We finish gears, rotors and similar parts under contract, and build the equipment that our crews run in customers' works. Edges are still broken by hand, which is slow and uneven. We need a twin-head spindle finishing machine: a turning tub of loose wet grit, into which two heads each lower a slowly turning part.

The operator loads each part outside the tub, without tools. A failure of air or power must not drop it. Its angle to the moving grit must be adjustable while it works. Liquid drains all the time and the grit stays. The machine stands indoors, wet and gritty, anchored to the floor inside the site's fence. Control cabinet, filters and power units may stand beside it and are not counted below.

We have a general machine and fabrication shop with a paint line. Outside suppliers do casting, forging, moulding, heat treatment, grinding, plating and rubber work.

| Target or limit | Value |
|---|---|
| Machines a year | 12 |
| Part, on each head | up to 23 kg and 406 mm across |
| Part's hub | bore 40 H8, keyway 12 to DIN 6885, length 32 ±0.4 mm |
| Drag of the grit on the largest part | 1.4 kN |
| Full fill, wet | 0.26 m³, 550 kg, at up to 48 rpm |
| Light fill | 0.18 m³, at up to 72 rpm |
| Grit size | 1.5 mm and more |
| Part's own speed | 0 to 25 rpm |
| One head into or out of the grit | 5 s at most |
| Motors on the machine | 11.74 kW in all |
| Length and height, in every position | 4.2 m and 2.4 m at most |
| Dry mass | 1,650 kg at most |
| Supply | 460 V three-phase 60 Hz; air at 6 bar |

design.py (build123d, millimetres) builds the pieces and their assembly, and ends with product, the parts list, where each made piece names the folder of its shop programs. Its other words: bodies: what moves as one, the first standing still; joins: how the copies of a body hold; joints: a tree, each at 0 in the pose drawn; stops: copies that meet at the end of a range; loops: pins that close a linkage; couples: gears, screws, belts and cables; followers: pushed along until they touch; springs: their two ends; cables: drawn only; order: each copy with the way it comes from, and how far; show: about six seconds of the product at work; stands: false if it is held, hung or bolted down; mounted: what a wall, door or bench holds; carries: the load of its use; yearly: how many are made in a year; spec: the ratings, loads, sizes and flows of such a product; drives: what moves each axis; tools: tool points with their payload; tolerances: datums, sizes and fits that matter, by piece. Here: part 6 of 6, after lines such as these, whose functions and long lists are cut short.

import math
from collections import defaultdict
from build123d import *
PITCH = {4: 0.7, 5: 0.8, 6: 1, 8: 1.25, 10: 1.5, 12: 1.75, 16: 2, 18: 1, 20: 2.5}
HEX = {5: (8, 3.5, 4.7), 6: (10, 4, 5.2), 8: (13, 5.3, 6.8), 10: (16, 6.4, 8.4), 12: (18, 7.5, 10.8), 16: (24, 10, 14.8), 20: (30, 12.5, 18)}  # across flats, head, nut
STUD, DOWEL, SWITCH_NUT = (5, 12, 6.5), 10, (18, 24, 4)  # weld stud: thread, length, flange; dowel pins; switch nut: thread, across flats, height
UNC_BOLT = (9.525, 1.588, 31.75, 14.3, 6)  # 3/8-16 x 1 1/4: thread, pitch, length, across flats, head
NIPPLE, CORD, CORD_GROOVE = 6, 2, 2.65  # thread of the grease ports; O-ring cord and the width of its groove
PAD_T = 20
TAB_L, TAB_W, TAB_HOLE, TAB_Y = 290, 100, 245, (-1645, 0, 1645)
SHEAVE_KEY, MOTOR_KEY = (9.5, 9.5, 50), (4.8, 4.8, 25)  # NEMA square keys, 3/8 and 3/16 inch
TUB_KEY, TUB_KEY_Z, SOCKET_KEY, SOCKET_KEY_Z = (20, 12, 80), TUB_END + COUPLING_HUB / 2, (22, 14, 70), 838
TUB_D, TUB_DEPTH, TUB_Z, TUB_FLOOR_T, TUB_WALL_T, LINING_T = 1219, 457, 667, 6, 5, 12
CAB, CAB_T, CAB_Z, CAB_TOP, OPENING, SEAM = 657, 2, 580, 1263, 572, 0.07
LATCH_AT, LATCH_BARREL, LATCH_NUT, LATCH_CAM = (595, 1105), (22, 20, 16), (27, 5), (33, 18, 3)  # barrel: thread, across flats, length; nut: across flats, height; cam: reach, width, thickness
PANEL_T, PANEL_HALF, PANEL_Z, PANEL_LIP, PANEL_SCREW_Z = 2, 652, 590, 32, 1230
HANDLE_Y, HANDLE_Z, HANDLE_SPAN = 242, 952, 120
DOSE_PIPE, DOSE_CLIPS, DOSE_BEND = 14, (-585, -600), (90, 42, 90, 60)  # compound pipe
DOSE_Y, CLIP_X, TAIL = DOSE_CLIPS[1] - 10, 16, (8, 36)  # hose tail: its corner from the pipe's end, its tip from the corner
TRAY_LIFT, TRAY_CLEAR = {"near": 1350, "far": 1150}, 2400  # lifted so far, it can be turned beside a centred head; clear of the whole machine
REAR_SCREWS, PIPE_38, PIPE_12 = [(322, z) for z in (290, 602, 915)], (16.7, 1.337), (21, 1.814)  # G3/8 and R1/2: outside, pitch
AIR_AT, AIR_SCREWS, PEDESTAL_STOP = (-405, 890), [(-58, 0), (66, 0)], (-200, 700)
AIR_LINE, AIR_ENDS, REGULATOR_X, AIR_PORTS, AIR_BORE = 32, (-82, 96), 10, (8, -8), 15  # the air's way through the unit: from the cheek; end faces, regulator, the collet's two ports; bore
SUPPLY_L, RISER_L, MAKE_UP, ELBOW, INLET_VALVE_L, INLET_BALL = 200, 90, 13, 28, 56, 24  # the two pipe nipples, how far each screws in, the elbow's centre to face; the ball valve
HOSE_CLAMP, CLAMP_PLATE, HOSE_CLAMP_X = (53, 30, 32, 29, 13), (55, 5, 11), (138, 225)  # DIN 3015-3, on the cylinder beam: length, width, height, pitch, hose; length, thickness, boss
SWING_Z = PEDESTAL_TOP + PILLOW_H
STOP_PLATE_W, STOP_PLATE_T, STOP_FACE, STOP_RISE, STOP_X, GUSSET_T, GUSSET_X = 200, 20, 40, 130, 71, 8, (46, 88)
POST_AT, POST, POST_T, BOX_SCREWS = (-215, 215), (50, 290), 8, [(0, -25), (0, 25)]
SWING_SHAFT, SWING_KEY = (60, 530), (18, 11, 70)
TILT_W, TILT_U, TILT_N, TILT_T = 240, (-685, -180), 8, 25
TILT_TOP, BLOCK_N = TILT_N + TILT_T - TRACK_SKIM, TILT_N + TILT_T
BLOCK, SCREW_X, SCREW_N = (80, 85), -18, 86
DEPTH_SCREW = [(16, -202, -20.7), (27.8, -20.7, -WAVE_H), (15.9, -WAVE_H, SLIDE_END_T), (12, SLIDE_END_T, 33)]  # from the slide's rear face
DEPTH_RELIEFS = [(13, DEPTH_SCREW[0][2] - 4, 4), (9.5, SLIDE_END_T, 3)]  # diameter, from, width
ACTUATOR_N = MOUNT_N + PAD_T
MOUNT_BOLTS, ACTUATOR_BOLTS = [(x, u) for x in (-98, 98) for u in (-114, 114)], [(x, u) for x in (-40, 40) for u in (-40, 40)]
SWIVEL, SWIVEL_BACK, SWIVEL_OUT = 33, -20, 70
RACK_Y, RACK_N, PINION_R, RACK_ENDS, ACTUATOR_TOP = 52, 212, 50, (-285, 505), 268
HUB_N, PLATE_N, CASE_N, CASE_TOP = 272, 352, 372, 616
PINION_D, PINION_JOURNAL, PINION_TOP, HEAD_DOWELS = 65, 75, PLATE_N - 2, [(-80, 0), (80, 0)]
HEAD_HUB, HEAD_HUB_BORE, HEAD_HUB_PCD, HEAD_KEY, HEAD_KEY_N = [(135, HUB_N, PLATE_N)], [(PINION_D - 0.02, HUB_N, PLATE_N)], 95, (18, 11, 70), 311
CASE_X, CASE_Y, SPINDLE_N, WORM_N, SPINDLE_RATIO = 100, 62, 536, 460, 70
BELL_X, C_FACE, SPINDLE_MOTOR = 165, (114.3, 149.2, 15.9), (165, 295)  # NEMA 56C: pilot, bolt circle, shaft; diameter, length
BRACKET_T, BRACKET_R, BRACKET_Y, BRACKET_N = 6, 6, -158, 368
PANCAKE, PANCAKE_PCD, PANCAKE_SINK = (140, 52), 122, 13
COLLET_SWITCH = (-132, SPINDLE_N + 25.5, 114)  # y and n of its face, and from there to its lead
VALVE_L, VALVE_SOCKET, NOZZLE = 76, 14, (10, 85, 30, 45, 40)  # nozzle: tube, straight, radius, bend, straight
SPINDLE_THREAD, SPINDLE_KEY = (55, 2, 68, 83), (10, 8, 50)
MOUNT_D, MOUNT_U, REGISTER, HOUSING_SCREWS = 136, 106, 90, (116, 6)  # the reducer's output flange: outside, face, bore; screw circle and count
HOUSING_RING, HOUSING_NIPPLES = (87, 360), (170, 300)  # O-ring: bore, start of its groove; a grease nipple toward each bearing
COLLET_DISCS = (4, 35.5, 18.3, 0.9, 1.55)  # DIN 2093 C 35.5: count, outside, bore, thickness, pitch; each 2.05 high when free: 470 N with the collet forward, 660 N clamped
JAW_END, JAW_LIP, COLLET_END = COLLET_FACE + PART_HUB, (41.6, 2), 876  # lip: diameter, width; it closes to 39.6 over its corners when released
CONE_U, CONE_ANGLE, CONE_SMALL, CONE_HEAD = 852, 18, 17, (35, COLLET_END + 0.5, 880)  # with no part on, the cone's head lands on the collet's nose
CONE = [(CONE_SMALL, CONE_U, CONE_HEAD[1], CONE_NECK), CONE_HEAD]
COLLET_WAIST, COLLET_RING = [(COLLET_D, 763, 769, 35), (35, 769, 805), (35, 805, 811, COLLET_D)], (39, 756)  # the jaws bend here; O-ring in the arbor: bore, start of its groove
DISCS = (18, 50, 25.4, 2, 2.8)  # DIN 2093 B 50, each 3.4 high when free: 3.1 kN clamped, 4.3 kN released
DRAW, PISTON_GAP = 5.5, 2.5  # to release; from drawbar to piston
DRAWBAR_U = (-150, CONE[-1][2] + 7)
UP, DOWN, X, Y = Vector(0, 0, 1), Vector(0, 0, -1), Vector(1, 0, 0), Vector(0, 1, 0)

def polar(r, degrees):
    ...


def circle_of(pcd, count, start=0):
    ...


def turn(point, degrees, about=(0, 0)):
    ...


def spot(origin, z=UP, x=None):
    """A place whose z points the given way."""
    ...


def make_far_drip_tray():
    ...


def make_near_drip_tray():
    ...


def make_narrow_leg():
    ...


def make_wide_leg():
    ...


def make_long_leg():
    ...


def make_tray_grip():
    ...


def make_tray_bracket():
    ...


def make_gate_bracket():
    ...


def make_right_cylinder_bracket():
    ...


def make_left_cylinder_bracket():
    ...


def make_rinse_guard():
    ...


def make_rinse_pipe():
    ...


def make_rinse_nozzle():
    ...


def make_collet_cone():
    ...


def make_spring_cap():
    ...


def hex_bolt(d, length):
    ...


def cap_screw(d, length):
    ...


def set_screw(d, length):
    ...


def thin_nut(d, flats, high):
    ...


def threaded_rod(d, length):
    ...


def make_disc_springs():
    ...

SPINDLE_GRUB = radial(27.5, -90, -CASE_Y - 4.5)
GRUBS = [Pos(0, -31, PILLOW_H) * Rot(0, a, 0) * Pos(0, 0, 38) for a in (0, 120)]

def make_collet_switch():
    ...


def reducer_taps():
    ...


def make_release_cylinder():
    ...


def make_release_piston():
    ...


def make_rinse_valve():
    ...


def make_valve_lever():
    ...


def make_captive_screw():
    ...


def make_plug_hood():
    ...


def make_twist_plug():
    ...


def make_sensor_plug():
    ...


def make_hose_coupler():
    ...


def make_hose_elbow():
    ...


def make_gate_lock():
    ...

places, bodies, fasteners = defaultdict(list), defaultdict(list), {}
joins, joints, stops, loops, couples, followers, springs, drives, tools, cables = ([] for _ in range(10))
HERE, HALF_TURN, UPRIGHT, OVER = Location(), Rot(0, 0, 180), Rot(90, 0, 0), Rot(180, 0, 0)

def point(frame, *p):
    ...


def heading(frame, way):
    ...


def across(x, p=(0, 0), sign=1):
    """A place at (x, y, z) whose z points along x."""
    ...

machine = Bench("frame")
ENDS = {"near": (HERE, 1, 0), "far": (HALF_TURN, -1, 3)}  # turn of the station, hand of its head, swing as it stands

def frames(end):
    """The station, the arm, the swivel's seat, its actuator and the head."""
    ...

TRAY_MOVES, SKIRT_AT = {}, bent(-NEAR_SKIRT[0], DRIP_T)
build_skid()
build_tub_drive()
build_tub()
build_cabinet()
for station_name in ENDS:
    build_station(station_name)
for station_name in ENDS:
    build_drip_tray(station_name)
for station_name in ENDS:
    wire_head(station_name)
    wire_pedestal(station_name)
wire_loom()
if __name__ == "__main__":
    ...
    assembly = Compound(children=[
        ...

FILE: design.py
        *[at * part for part in [cap_screw(8, 30)] for at in places["Cap screw M8x30"]],  # Cap screw M8x30
        *[at * part for part in [set_screw(6, 10)] for at in places["Set screw M6x10"]],  # Set screw M6x10
        *[at * part for part in [threaded_rod(12, DRAWBAR_U[1] - DRAWBAR_U[0])] for at in places["Rod M12x1037"]],  # Rod M12x1037
        *[at * part for part in [make_collet_cone()] for at in places["Collet cone"]],  # Collet cone
        *[at * part for part in [thin_nut(12, HEX[12][0], 6)] for at in places["Thin nut M12"]],  # Thin nut M12
        *[at * part for part in [make_disc_springs()] for at in places["Disc springs"]],  # Disc springs
        *[at * part for part in [make_spring_cap()] for at in places["Spring cap"]],  # Spring cap
        *[at * part for part in [make_right_cylinder_bracket()] for at in places["Right cylinder bracket"]],  # Right cylinder bracket
        *[at * part for part in [hex_bolt(8, 20)] for at in places["Bolt M8x20"]],  # Bolt M8x20
        *[at * part for part in [make_collet_switch()] for at in places["Collet switch"]],  # Collet switch
        *[at * part for part in [make_release_cylinder()] for at in places["Release cylinder"]],  # Release cylinder
        *[at * part for part in [make_release_piston()] for at in places["Release piston"]],  # Release piston
        *[at * part for part in [cap_screw(6, 45)] for at in places["Cap screw M6x45"]],  # Cap screw M6x45
        *[at * part for part in [make_rinse_guard()] for at in places["Rinse guard"]],  # Rinse guard
        *[at * part for part in [make_rinse_pipe()] for at in places["Rinse pipe"]],  # Rinse pipe
        *[at * part for part in [cap_screw(5, 12)] for at in places["Cap screw M5x12"]],  # Cap screw M5x12
        *[at * part for part in [make_rinse_valve()] for at in places["Rinse valve"]],  # Rinse valve
        *[at * part for part in [make_valve_lever()] for at in places["Valve lever"]],  # Valve lever
        *[at * part for part in [make_rinse_nozzle()] for at in places["Rinse nozzle"]],  # Rinse nozzle
        *[at * part for part in [hex_bolt(10, 35)] for at in places["Bolt M10x35"]],  # Bolt M10x35
        *[at * part for part in [make_left_cylinder_bracket()] for at in places["Left cylinder bracket"]],  # Left cylinder bracket
        *[at * part for part in [make_tray_bracket()] for at in places["Tray bracket"]],  # Tray bracket
        *[at * part for part in [hex_bolt(8, 16)] for at in places["Thread lock bolt M8x16"]],  # Thread lock bolt M8x16
        *[at * part for part in [make_near_drip_tray()] for at in places["Near drip tray"]],  # Near drip tray
        *[at * part for part in [make_tray_grip()] for at in places["Tray grip"]],  # Tray grip
        *[at * part for part in [make_wide_leg()] for at in places["Wide leg"]],  # Wide leg
        *[at * part for part in [make_long_leg()] for at in places["Long leg"]],  # Long leg
        *[at * part for part in [make_captive_screw()] for at in places["Captive screw"]],  # Captive screw
        *[at * part for part in [make_far_drip_tray()] for at in places["Far drip tray"]],  # Far drip tray
        *[at * part for part in [make_narrow_leg()] for at in places["Narrow leg"]],  # Narrow leg
        *[at * part for part in [make_hose_elbow()] for at in places["Hose elbow"]],  # Hose elbow
        *[at * part for part in [make_plug_hood()] for at in places["Plug hood"]],  # Plug hood
        *[at * part for part in [make_twist_plug()] for at in places["Twist plug"]],  # Twist plug
        *[at * part for part in [make_sensor_plug()] for at in places["Sensor plug"]],  # Sensor plug
        *[at * part for part in [make_gate_lock()] for at in places["Gate lock"]],  # Gate lock
        *[at * part for part in [make_gate_bracket()] for at in places["Gate bracket"]],  # Gate bracket
        *[at * part for part in [cap_screw(5, 50)] for at in places["Cap screw M5x50"]],  # Cap screw M5x50
        *[at * part for part in [make_hose_coupler()] for at in places["Hose coupler"]],  # Hose coupler
    ])

BLACK, GREY, BEIGE, STEEL, BRIGHT, PHOSPHATE = "#26282b paint", "#4b5157 paint", "#b3ac9d paint", "steel", "stainless steel", "blackened steel"
S235, C45, CRMO, INOX, RUBBER, URETHANE = "mild steel S235", "steel C45", "alloy steel 42CrMo4", "stainless steel 304", "rubber NBR", "TPU"
MADE = {
    (S235, BLACK): ["Rail", "Cross member", "Foot tab", "Mounting strip", "Base plate", "Leg", "Bearer", "Deck", "Motor plate", "Nut bar", "Push lug", "Belt guard back", "Shaft shroud", "Near belt cover", "Far belt cover", "Coupling guard",
                    "Tray", "Tray dam", "Drain pipe", "Tie plate", "Switch bracket", "Stop gusset", "Shear block",
                    "Right cheek", "Left cheek", "Pedestal foot", "Cheek cap", "Bearing pad", "Pedestal rib", "Front wall", "Cylinder beam", "Cylinder lug", "Stop plate", "Box post",
                    "Arm plate", "Arm web", "Pin boss", "Jack boss", "Arm hub", "Guard side", "Guard bar", "Guard standoff", "Upper guard", "Lower guard", "Tub bearing housing"],
    (S235, BEIGE): ["Tub hub", "Hub top", "Hub cap", "Tub floor", "Tub wall", "Tub rim", "Rim lip", "Near wall", "Far wall", "Right top", "Left top", "Collar", "Collar apron", "Access panel"],
    (S235, GREY): ["Tilt plate", "Keel lug", "Screw block", "Gib", "Slide shoe", "Slide tube", "Slide end", "Slide top", "Actuator plate", "Head plate",
                   "Right cylinder bracket", "Left cylinder bracket", "Rinse guard", "Spindle housing", "Seal sleeve"],
    (C45, STEEL): ["Tub shaft", "Seal ring"],
    (C45, BLACK): ["Tub socket"],
    (C45, PHOSPHATE): ["Cylinder pin", "Spring cap"],
    (C45, "zinc steel"): ["Depth screw"],
    ("hardened shaft steel", STEEL): ["Swing shaft"],
    (CRMO, PHOSPHATE): ["Spindle", "Collet", "Collet cone", "Drive key"],
    (CRMO, "chrome"): ["Arbor"],
    (CRMO, GREY): ["Head hub"],
    (INOX, BRIGHT): ["Screen", "Compound pipe", "Near drip tray", "Far drip tray", "Narrow leg", "Wide leg", "Long leg", "Tray grip", "Tray bracket", "Gate bracket", "Rinse pipe", "Rinse nozzle", "Data plate"],
    (RUBBER, "#9c8660 rubber"): ["Floor lining", "Wall lining", "Rim lining", "Hub lining", "Top lining", "Cap lining"],
    ("foam", "black rubber"): ["Slit seal"],
}


def thread(d, depth, at=HERE, male=False, pitch=None):
    """A thread from a place along its -z."""
    return {"male": male, "d": d, "pitch": pitch or PITCH[d], "from": point(at, 0, 0, 0), "to": point(at, 0, 0, -depth)}


def pipe_thread(at, depth, male=False):
    return thread(PIPE_12[0], depth, at, male, PIPE_12[1])


def unit(name, grams, finish, threads=(), material="steel"):
    return {"bought": name, "grams": grams, "finish": finish, "material": material, **({"threads": list(threads)} if threads else {})}


TUB_MOTOR = "three-phase motor 11 kW 460 V 1750 rpm, NEMA 254T"
TUB_GEAR = "worm gear reducer 15:1, 160 mm centres, on feet, upright output shaft 70 mm"
COUPLING = "elastomer wrap coupling 3100 N m with split cover, bores 70 with keyway, end float 4 mm each way"
SWING_RAM = "hydraulic cylinder 50/30 x 300 with dual counterbalance valve and 24 V position transducer, eye ends with maintenance-free PTFE-lined bushes for 25 mm pins, 180 bar"
SWIVEL_UNIT = "hydraulic rack and pinion rotary actuator, 50 mm pistons, 100 mm pinion, 210 bar, with load-holding valves"
RACK_SENSOR = "in-cylinder linear position sensor 24 V, 4 to 20 mA"
SPINDLE_GEAR = "worm gear reducer 70:1, 76 mm centres, 56C input, hollow shaft 35 mm, output flange"
SPINDLE_DRIVE = "three-phase brake motor 0.37 kW 460 V 1750 rpm, NEMA 56C"
PANCAKE_UNIT = "pancake air cylinder, 102 mm bore, 10 mm stroke, 7 bar"
JACK, PILLOW, VALVE = "turnbuckle screw jack M24 with lock nut, eye ends for 16 mm pins", "pillow block UCP212, shaft 60", "mini ball valve with compression ends 14 and 10 mm"
INLET, LATCH = "brass ball valve Rp1/2 with lever, 25 bar", "quarter-turn cam latch with lever, sprung at both ends of its turn, for a 22.5 x 20.3 cut-out"
AIR, STOP, JUNCTION = "air service unit G1/2: lockout dump valve and 5/2 collet valve 24 V, filter-regulator, gauges, pressure switch", "emergency stop station 24 V, two contacts", "sensor junction box 24 V, 8 ports"
BOUGHT = {
    "Levelling bolt": unit("hollow levelling bolt M20 x 62", 170, "zinc steel", [thread(20, 62, Pos(0, 0, 62), True)]),
    "Tub motor": unit(TUB_MOTOR, 88000, GREY, material="cast iron"),
    "Tub motor rotor": unit(TUB_MOTOR, 27000, STEEL),
    "Tub reducer": unit(TUB_GEAR, 72000, GREY, material="cast iron"),
    "Tub worm wheel": unit(TUB_GEAR, 22000, STEEL),
    "Tub worm": unit(TUB_GEAR, 6000, STEEL),
    "Shim pack": unit("pack of slotted machinery shims 50 x 50, 0.05 to 3 mm each", 64, BRIGHT, material=INOX),
    "Coupling hub": unit(COUPLING, 4500, "blackened steel"),
    "Coupling insert": unit(COUPLING, 520, "#c0281e rubber", material=URETHANE),
    "Coupling cover": unit(COUPLING, 720, "aluminium", material="aluminium A380"),
    "Large sheave": unit("V-belt sheave 3B 260 mm with taper bush", 12000, "blackened steel", material="cast iron"),
    "Small sheave": unit("V-belt sheave 3B 160 mm with taper bush", 5500, "blackened steel", material="cast iron"),
    "Belt": unit("banded V-belt 3/B81, 2103 mm", 1400, "black rubber", material="rubber"),
    "Tub speed switch": unit("inductive proximity switch M18 x 50, 24 V", 70, "nickel", [thread(18, 50, Pos(0, 0, 50), True)], "brass"),
    "Arm switch": unit("inductive proximity switch M18 x 100, 24 V", 110, "nickel", [thread(18, 100, Pos(0, 0, 100), True)], "brass"),
    "Collet switch": unit("inductive proximity switch M18 x 100, 24 V, with angled plug", 130, "nickel", [thread(18, 100, Pos(0, 0, 100), True)], "brass"),
    "Bearing 30216 cup": unit("cup of taper roller bearing 30216, 80 x 140 x 28.25", 550, STEEL),
    "Bearing 30216 cone": unit("cone of taper roller bearing 30216, 80 x 140 x 28.25", 1100, STEEL),
    "Bearing 32911 cup": unit("cup of taper roller bearing 32911, 55 x 80 x 17", 90, STEEL),
    "Bearing 32911 cone": unit("cone of taper roller bearing 32911, 55 x 80 x 17", 190, STEEL),
    "Tub seal": unit("rotary shaft seal 100 x 140 x 12, FKM", 150, "black rubber", material="rubber FKM"),
    "Spindle seal": unit("rotary shaft seal 65 x 85 x 10, FKM", 40, "black rubber", material="rubber FKM"),
    **{name: {"bought": f"ORING {ring[0]}x{CORD}", "material": RUBBER} for name, ring in (("Housing O-ring", HOUSING_RING), ("Collet O-ring", COLLET_RING))},
    "Grease nipple": unit("cone-headed grease nipple with a short M6 thread", 3, "zinc steel", [thread(NIPPLE, 5.5, male=True)]),
    "Grease fitting": unit("screw-in end M6 for a 6 mm grease hose", 12, "zinc steel", [thread(NIPPLE, 8, male=True)]),
    "Grease bulkhead": unit("bulkhead grease nipple G3/8 with an end for a 6 mm hose", 50, "zinc steel", [thread(PIPE_38[0], 14, HERE, True, PIPE_38[1])]),
    "Motor bolt": unit("hexagon bolt 3/8-16 UNC x 1 1/4, grade 5, with locking patch", 25, "zinc steel", [thread(UNC_BOLT[0], UNC_BOLT[2], HERE, True, UNC_BOLT[1])]),
    "Thumb screw": unit("knurled thumb screw M6 x 10, A2", 20, BRIGHT, [thread(6, 10, male=True)], INOX),
    "Tub bearing nut": unit("bearing lock nut KM16, M80 x 2, with locking insert", 400, STEEL, [thread(80, 15, Pos(0, 0, 15), pitch=2)]),
    "Spindle bearing nut": unit("bearing lock nut KM11, M55 x 2, with locking insert", 160, STEEL, [thread(55, 11, Pos(0, 0, 11), pitch=2)]),
    **{"Key {}x{}x{}".format(*k): unit("parallel key DIN 6885 A {} x {} x {}".format(*k), round(k[0] * k[1] * k[2] * 0.0074), STEEL)
       for k in (TUB_KEY, SOCKET_KEY, SWING_KEY, HEAD_KEY, SPINDLE_KEY)},
    **{"Key {}x{}x{}".format(*k): unit("square key ANSI B17.1, {} x {} x {}".format(*k), round(k[0] * k[1] * k[2] * 0.0074), STEEL) for k in (SHEAVE_KEY, MOTOR_KEY)},
    "Switch nut": unit("lock nut M18 x 1 for a proximity switch", 7, "nickel", [thread(18, SWITCH_NUT[2], Pos(0, 0, SWITCH_NUT[2]))], "brass"),
    "Latch": unit(LATCH, 70, "blackened steel", [thread(LATCH_BARREL[0], LATCH_BARREL[2], HERE, True, 1.5)], "zinc"),
    "Latch lever": unit(LATCH, 50, "chrome", [thread(6, 13, spot((0, 0, -LATCH_BARREL[2] - LATCH_CAM[2]), DOWN))], "zinc"),
    "Latch nut": unit("lock nut M22 x 1.5 for a cam latch", 10, "zinc steel", [thread(LATCH_BARREL[0], LATCH_NUT[1], Pos(0, 0, LATCH_NUT[1]), pitch=1.5)]),
    "Latch cam": unit("cranked cam 33 mm for a quarter-turn latch, 8 mm square", 22, "zinc steel"),
    "Door switch": unit("coded magnetic safety door switch 24 V, two contacts, IP67", 70, "black plastic", material="PA6-GF30"),
    "Door actuator": unit("coded magnet for a safety door", 50, "black plastic", material="PA6-GF30"),
    "Weld stud": unit("weld stud M5 x 12, ISO 13918 PT, steel 4.8, copper plated", 1.6, "copper plated steel", [thread(5, STUD[1] - 1, Pos(0, 0, STUD[1]), True)], S235),
    "Earth lug": unit("crimped cable lug 6 mm2 for an M5 stud", 1.6, "tin", material="copper"),
    "Flange lock nut": unit("nylon-insert nut M12 with a plain 26 mm flange", 22, "zinc steel", [thread(12, HEX[12][2], Pos(0, 0, HEX[12][2]))]),
    "Bulkhead nut": unit("lock nut G3/8", 9, "nickel", [thread(PIPE_38[0], 6, Pos(0, 0, 6), pitch=PIPE_38[1])], "brass"),
    "Hose tail": unit("weld-on elbow hose tail, 14 mm tube to 6 mm hose", 18, BRIGHT, material=INOX),
    "Hose coupler": unit("crimped quick coupler for a 6 mm hose", 70, "nickel", material="brass"),
    "Handle": unit("bridge handle, 120 mm centres, M8", 110, "black plastic", [thread(8, 16, spot((s * HANDLE_SPAN / 2, 0, 0), DOWN)) for s in (-1, 1)], "PA6-GF30"),
    "Wave washer": unit("wave spring washer DIN 137 B 16, 17 x 30 x 1.6", 6, "zinc steel", material="spring steel"),
    "Captive screw": unit("press-in captive panel screw M6 with knurled knob, stainless", 28, BRIGHT, material=INOX),
    "Grommet": unit("cable grommet 6 mm for a 14 mm hole", 1, "black rubber", material="rubber"),
    "Loom clamp": unit("stand-off cable clamp 62 mm with a split rubber insert for ten lines", 200, "black rubber"),
    "Pipe clip": unit("P-clip 14 mm", 8, BRIGHT, material=INOX),
    "Clamp plate": unit("weld plate M8 for a twin hose clamp DIN 3015-3, size 2", 70, BLACK, [thread(8, CLAMP_PLATE[2], Pos(0, 0, CLAMP_PLATE[2]))], S235),
    "Hose clamp": unit("twin hose clamp DIN 3015-3, size 2, for 13 mm, with cover plate", 70, "black plastic", material="PA6"),
    "Rinse solenoid": unit("2/2 solenoid valve for water, normally closed, 24 V 8 W, 10 bar, IP65 plug, tails for 6 mm hose", 450, "nickel", material="brass"),
    "Stop box": unit(STOP, 420, "#9da3a6 paint", material="aluminium A380"),
    "Side stop box": unit(STOP, 420, "#9da3a6 paint", material="aluminium A380"),
    "Stop legend": unit(STOP, 5, "#e0b020 plastic", material="PC"),
    "Stop button": unit(STOP, 70, "#d8332a plastic", material="PC"),
    "Terminal box": unit("terminal box 230 x 150 x 90, IP66, with 30 terminals 600 V, earth bar and sealed glands", 2400, "#9da3a6 paint"),
    "Sensor box": unit(JUNCTION, 600, "#7f93a8 paint", [thread(6, 12, spot((*p, 0), DOWN)) for p in BOX_SCREWS], "aluminium A380"),
    "Sensor box lid": unit(JUNCTION, 80, "#e0b020 plastic", material="PC"),
    "Air unit": unit(AIR, 1500, "#a9aaa2 paint", [pipe_thread(across(AIR_ENDS[0], (0, AIR_LINE), -1), MAKE_UP + 3), *[thread(6, 12, spot((*p, 0), DOWN)) for p in AIR_SCREWS]], "aluminium A380"),
    "Air filter bowl": unit(AIR, 150, "black plastic", material="PC"),
    "Regulator knob": unit(AIR, 40, "black plastic", material="acetal (POM)"),
    "Pressure switch": unit(AIR, 90, "black plastic", material="PA6"),
    "Dump valve head": unit(AIR, 160, "black plastic", material="aluminium A380"),
    "Dump valve coil": unit(AIR, 130, "#9da3a6 plastic", material="PA6"),
    "Lockout slide": unit(AIR, 5, "#e0b020 plastic", material="PA6"),
    **{name: unit(f"galvanised pipe nipple R1/2 x {length}", round(1.25 * length), "zinc steel", [pipe_thread(at, MAKE_UP + 4, True) for at in (OVER, Pos(0, 0, length))])
       for name, length in (("Supply pipe", SUPPLY_L), ("Riser pipe", RISER_L))},
    "Pipe elbow": unit("galvanised malleable iron elbow Rp1/2, EN 10242 A1", 100, "zinc steel", [pipe_thread(spot(way * ELBOW, way), MAKE_UP + 2) for way in (X, Y)], "ductile iron"),
    "Inlet valve": unit(INLET, 170, "brass", [pipe_thread(at, MAKE_UP + 2) for at in (OVER, Pos(0, 0, INLET_VALVE_L))], "brass"),
    "Inlet lever": unit(INLET, 35, "#1f55b0 plastic"),
    "Quick plug": unit("air plug ISO 6150 B with a male thread R1/2", 60, "zinc steel", [pipe_thread(Pos(0, 0, 4), MAKE_UP + 4, True)]),
    "Swing cylinder": unit(SWING_RAM, 6600, BLACK),
    "Swing cylinder rod": unit(SWING_RAM, 3200, "chrome"),
    "Circlip": unit("shaft circlip DIN 471 25 x 1.2", 2, "blackened steel", material="spring steel") | {"flexible": True},
    "Pillow block": unit(PILLOW, 4100, BLACK, material="cast iron"),
    "Pillow block ring": unit(PILLOW, 800, STEEL, [thread(8, 8, grub) for grub in GRUBS]),
    "Tilt jack": unit(JACK, 800, GREY),
    "Tilt jack rod": unit(JACK, 700, GREY),
    "Jack clevis": unit("clevis bracket for a 16 mm pin, 20 mm eye", 700, GREY),
    "Swivel actuator": unit(SWIVEL_UNIT, 19000, GREY, [thread(12, 20, spot((*p, ACTUATOR_N), DOWN)) for p in ACTUATOR_BOLTS] + [thread(22, 16, across(RACK_ENDS[1], (RACK_Y, RACK_N)), pitch=1.5)]),
    "Swivel pinion": unit(SWIVEL_UNIT, 6600, STEEL, [thread(12, 28, Pos(0, 0, PINION_TOP))]),
    "Swivel rack": unit(SWIVEL_UNIT, 3000, STEEL),
    "Sensor connector": unit(RACK_SENSOR, 30, "nickel", material="brass"),
    "Position sensor": unit(RACK_SENSOR, 450, "#2a56a8 paint", [thread(22, 15, HERE, True, 1.5)], "aluminium 6061-T6"),
    "Spindle reducer": unit(SPINDLE_GEAR, 21000, GREY, [thread(d, 18, at) for d, spots in reducer_taps() for at in spots], "cast iron"),
    "Spindle worm wheel": unit(SPINDLE_GEAR, 3400, STEEL, [thread(6, 10, SPINDLE_GRUB)]),
    "Spindle worm": unit(SPINDLE_GEAR, 1400, STEEL),
    "Reducer flange": unit(SPINDLE_GEAR, 3000, GREY, [thread(8, 20, Pos(*p, MOUNT_U)) for p in circle_of(*HOUSING_SCREWS)], "cast iron"),
    "Spindle motor": unit(SPINDLE_DRIVE, 12500, GREY, [thread(UNC_BOLT[0], 20, spot((*p, 0), DOWN), pitch=UNC_BOLT[1]) for p in circle_of(C_FACE[1], 4, 45)]),
    "Spindle motor rotor": unit(SPINDLE_DRIVE, 3500, STEEL),
    "Disc springs": unit("stack of {} disc springs DIN 2093 B {} x {} x {}".format(*DISCS), 410, "blackened steel", material="spring steel"),
    "Collet spring": unit("stack of {} disc springs DIN 2093 C {} x {} x {}".format(*COLLET_DISCS), 20, "blackened steel", material="spring steel"),
    "Release cylinder": unit(PANCAKE_UNIT, 1500, GREY, material="aluminium 6061-T6"),
    "Release piston": unit(PANCAKE_UNIT, 600, BRIGHT, material=INOX),
    "Rinse valve": unit(VALVE, 150, "nickel", material="brass"),
    "Plug hood": unit("rectangular multi-pin plug, size 6B, 500 V 16 A, in a keyed die-cast side-entry hood with gland", 260, "#8c9296 paint", material="aluminium A380"),
    "Twist plug": unit("locking plug NEMA L16-30, 480 V 30 A", 180, "black plastic", material="PA6"),
    "Sensor plug": unit("circular plug M12, 5 pins", 25, "nickel", material="brass"),
    "Hose elbow": unit("crimped hose end, 90 degree elbow with swivel nut JIC 9/16", 90, "zinc steel"),
    "Gate lock": unit("guard-locking gate switch 24 V, locked by spring and opened by current, with escape button and tongue", 550, "#8c9296 paint", material="aluminium A380"),

    "Valve lever": unit(VALVE, 25, "#e0b020 plastic"),
}
WET = ["Bolt M16x40", "Bolt M12x40", "Button screw M5x6", "Button screw M6x10", "Button screw M8x12", "Cap screw M5x8", "Cap screw M5x12", "Cap screw M5x16", "Cap screw M4x16", "Cap screw M5x80",
       "Cap screw M8x35", "Set screw M5x5", "Nut M5", "Nut M8", "Thin nut M12", "Locking nut M12", "Clinch nut M5", "Clinch nut M6"]
SHAKEN = ["Bolt M16x40", "Bolt M16x45", "Bolt M8x12", "Bolt M12x35", "Bolt M12x40", "Bolt M12x45", "Bolt M10x35", "Bolt M8x20", "Button screw M5x6", "Cap screw M5x12", "Cap screw M4x16",
          "Cap screw M6x45", "Cap screw M8x25", "Cap screw M8x30", "Cap screw M8x35", *[name for name in fasteners if name.startswith(("Set screw", "Sunk screw"))]]
for name in WET:
    fasteners[name] |= {"material": INOX, "finish": BRIGHT}
    fasteners[name]["bought"] += " A2" * ("screw" in name or "Bolt" in name)
for name in SHAKEN:
    fasteners[name]["bought"] += " with locking patch"
fasteners["Clinch stud M5x15"] |= {"material": INOX, "finish": BEIGE}
TAPPED = {
    "Foot tab": [thread(20, PAD_T, Pos(TAB_HOLE, 0, PAD_T))],
    "Stop plate": [thread(d, STOP_PLATE_T, Pos(x, SWING_Z + s * STOP_RISE, STOP_PLATE_T)) for d, x in ((16, STOP_X), (18, -STOP_X)) for s in (-1, 1)],
    "Screw block": [thread(16, TILT_T, Pos(0, SCREW_N - BLOCK_N, TILT_T))],
    "Depth screw": [thread(d, high - low, Pos(0, 0, high), True) for d, low, high in ((16, DEPTH_SCREW[0][1], DEPTH_RELIEFS[0][1]), (12, sum(DEPTH_RELIEFS[1][1:]), DEPTH_SCREW[3][2]))],
    "Collet cone": [thread(12, CONE[-1][2] - CONE_U, Pos(0, 0, CONE[-1][2]))],
    **{f"{hand} cylinder bracket": [thread(SWITCH_NUT[0], BRACKET_T, Pos(0, COLLET_SWITCH[0], CASE_TOP + BRACKET_T))] for hand in ("Right", "Left")},
}


def tube_mouth(at, first, radius, angle, last):
    """A point just inside the bent end of a tube."""
    (y, z), (dy, dz) = turn((first, 0), -angle, (first, -radius)), polar(last - 2, -angle)
    return point(at, 0, y + dy, z + dz)


*RINSE_INLETS, DOSE_INLET = (point(at, TAIL[1] - 2, -TAIL[0], 0) for at in places["Hose tail"][1:] + places["Hose tail"][:1])
FLOWS = [{"of": "water", "bar": 2.4, "in": inlet, "out": tube_mouth(nozzle, *NOZZLE[1:]), "bore": 4} for inlet, nozzle in zip(RINSE_INLETS, places["Rinse nozzle"])]
FLOWS += [{"of": "water", "bar": 1, "in": DOSE_INLET, "out": tube_mouth(places["Compound pipe"][0], *DOSE_BEND), "bore": 4}]
FLOWS += [{"of": "air", "bar": 6, "in": point(inlet, 0, 0, 41), "out": point(at, AIR_ENDS[1] + 14, AIR_PORTS[0], AIR_LINE), "open": {f"{end} air valve": 0}, "shut": {f"{end} air valve": 90}, "bore": 4}
          for end, inlet, at in zip(ENDS, places["Quick plug"], places["Air unit"])]
NEAR_ARBOR, NEAR_HEAD = places["Arbor"][0], frames("near")[4]
LOADS = [{"on": "Collet-1", "newtons": 1400, "way": heading(NEAR_ARBOR, X), "at": point(NEAR_ARBOR, 0, 0, COLLET_END)},  # the grit's drag on the largest part
         {"on": "Right cylinder bracket-1", "newtons": 4900, "way": heading(NEAR_HEAD, -Y), "at": point(NEAR_HEAD, 0, BRACKET_Y, SPINDLE_N + PANCAKE_PCD / 2)},  # releasing the collet
         {"on": "Access panel-1", "newtons": 300, "way": [-1, 0, 0], "at": [CAB + PANEL_T, 0, TUB_Z]},  # someone leaning on it, beside the tub's floor
         {"on": "Bolt M16x80-2", "newtons": 19000, "way": [0, 1, 0], "at": point(places["Bolt M16x80"][1], 0, 0, HEX[16][1])}]  # the swing cylinder stalled against its stop

product = {
    "name": "Twin-head spindle abrasive finishing machine",
    "yearly": 12,
    "pieces": {**{name: {"folder": name.lower().replace(" ", "_"), "material": material, "finish": finish, **({"threads": TAPPED[name]} if name in TAPPED else {})}
                  for (material, finish), names in MADE.items() for name in names}, **BOUGHT, **fasteners},
    "bodies": dict(bodies), "joins": joins, "joints": joints, "stops": stops, "loops": loops, "couples": couples, "followers": followers, "springs": springs,
    "drives": drives, "tools": tools, "cables": cables, "order": machine.steps,
    "show": [{"move": {"far tray.slide": TRAY_LIFT["far"]}, "seconds": 0.5},
             {"move": {"far tray.turn": TRAY_MOVES["far"][1], "far swivel": -SWIVEL, "far collet": PISTON_GAP + DRAW}, "seconds": 1.1},
             {"move": {"far tray.slide": TRAY_MOVES["far"][0], "near tray.slide": TRAY_LIFT["near"]}, "seconds": 0.5},
             {"move": {"near tray.turn": TRAY_MOVES["near"][1], "near swivel": -SWIVEL, "near collet": PISTON_GAP + DRAW}, "seconds": 1.1},
             {"move": {"near tray.slide": TRAY_MOVES["near"][0], "near collet": 0, "far collet": 0}, "seconds": 0.4},
             {"move": {"near swing": 46, "far swing": 43, "tub": 250}, "seconds": 2.1},
             {"move": {"tub": 520, "near spindle": 140, "far spindle": 140, "near swivel": 12 - SWIVEL, "far swivel": 12 - SWIVEL}, "seconds": 1, "steady": True},
             {"move": {"tub": 900, "near spindle": 0, "far spindle": 0, "near swivel": -SWIVEL, "far swivel": -SWIVEL, "near swing": 0, "far swing": -3}, "seconds": 2.1},
             {"move": {"tub": 1080, "near swivel": 0, "far swivel": 0}, "seconds": 1.1}],
    "stands": False, "mounted": [f"Levelling bolt-{k + 1}" for k in range(len(places["Levelling bolt"]))],  # an anchor passes through each into the floor
    "tolerances": {"together": [["Head hub", "Head plate"]]},  # bolted up, then reamed as one for their dowels
    "carries": [{"on": ["Floor lining-1"], "newtons": 6000}],  # a fill of wet grit
    "spec": {"grams": 1650000, "volts": 460, "watts": 11740, "flows": FLOWS, "loads": LOADS},
}
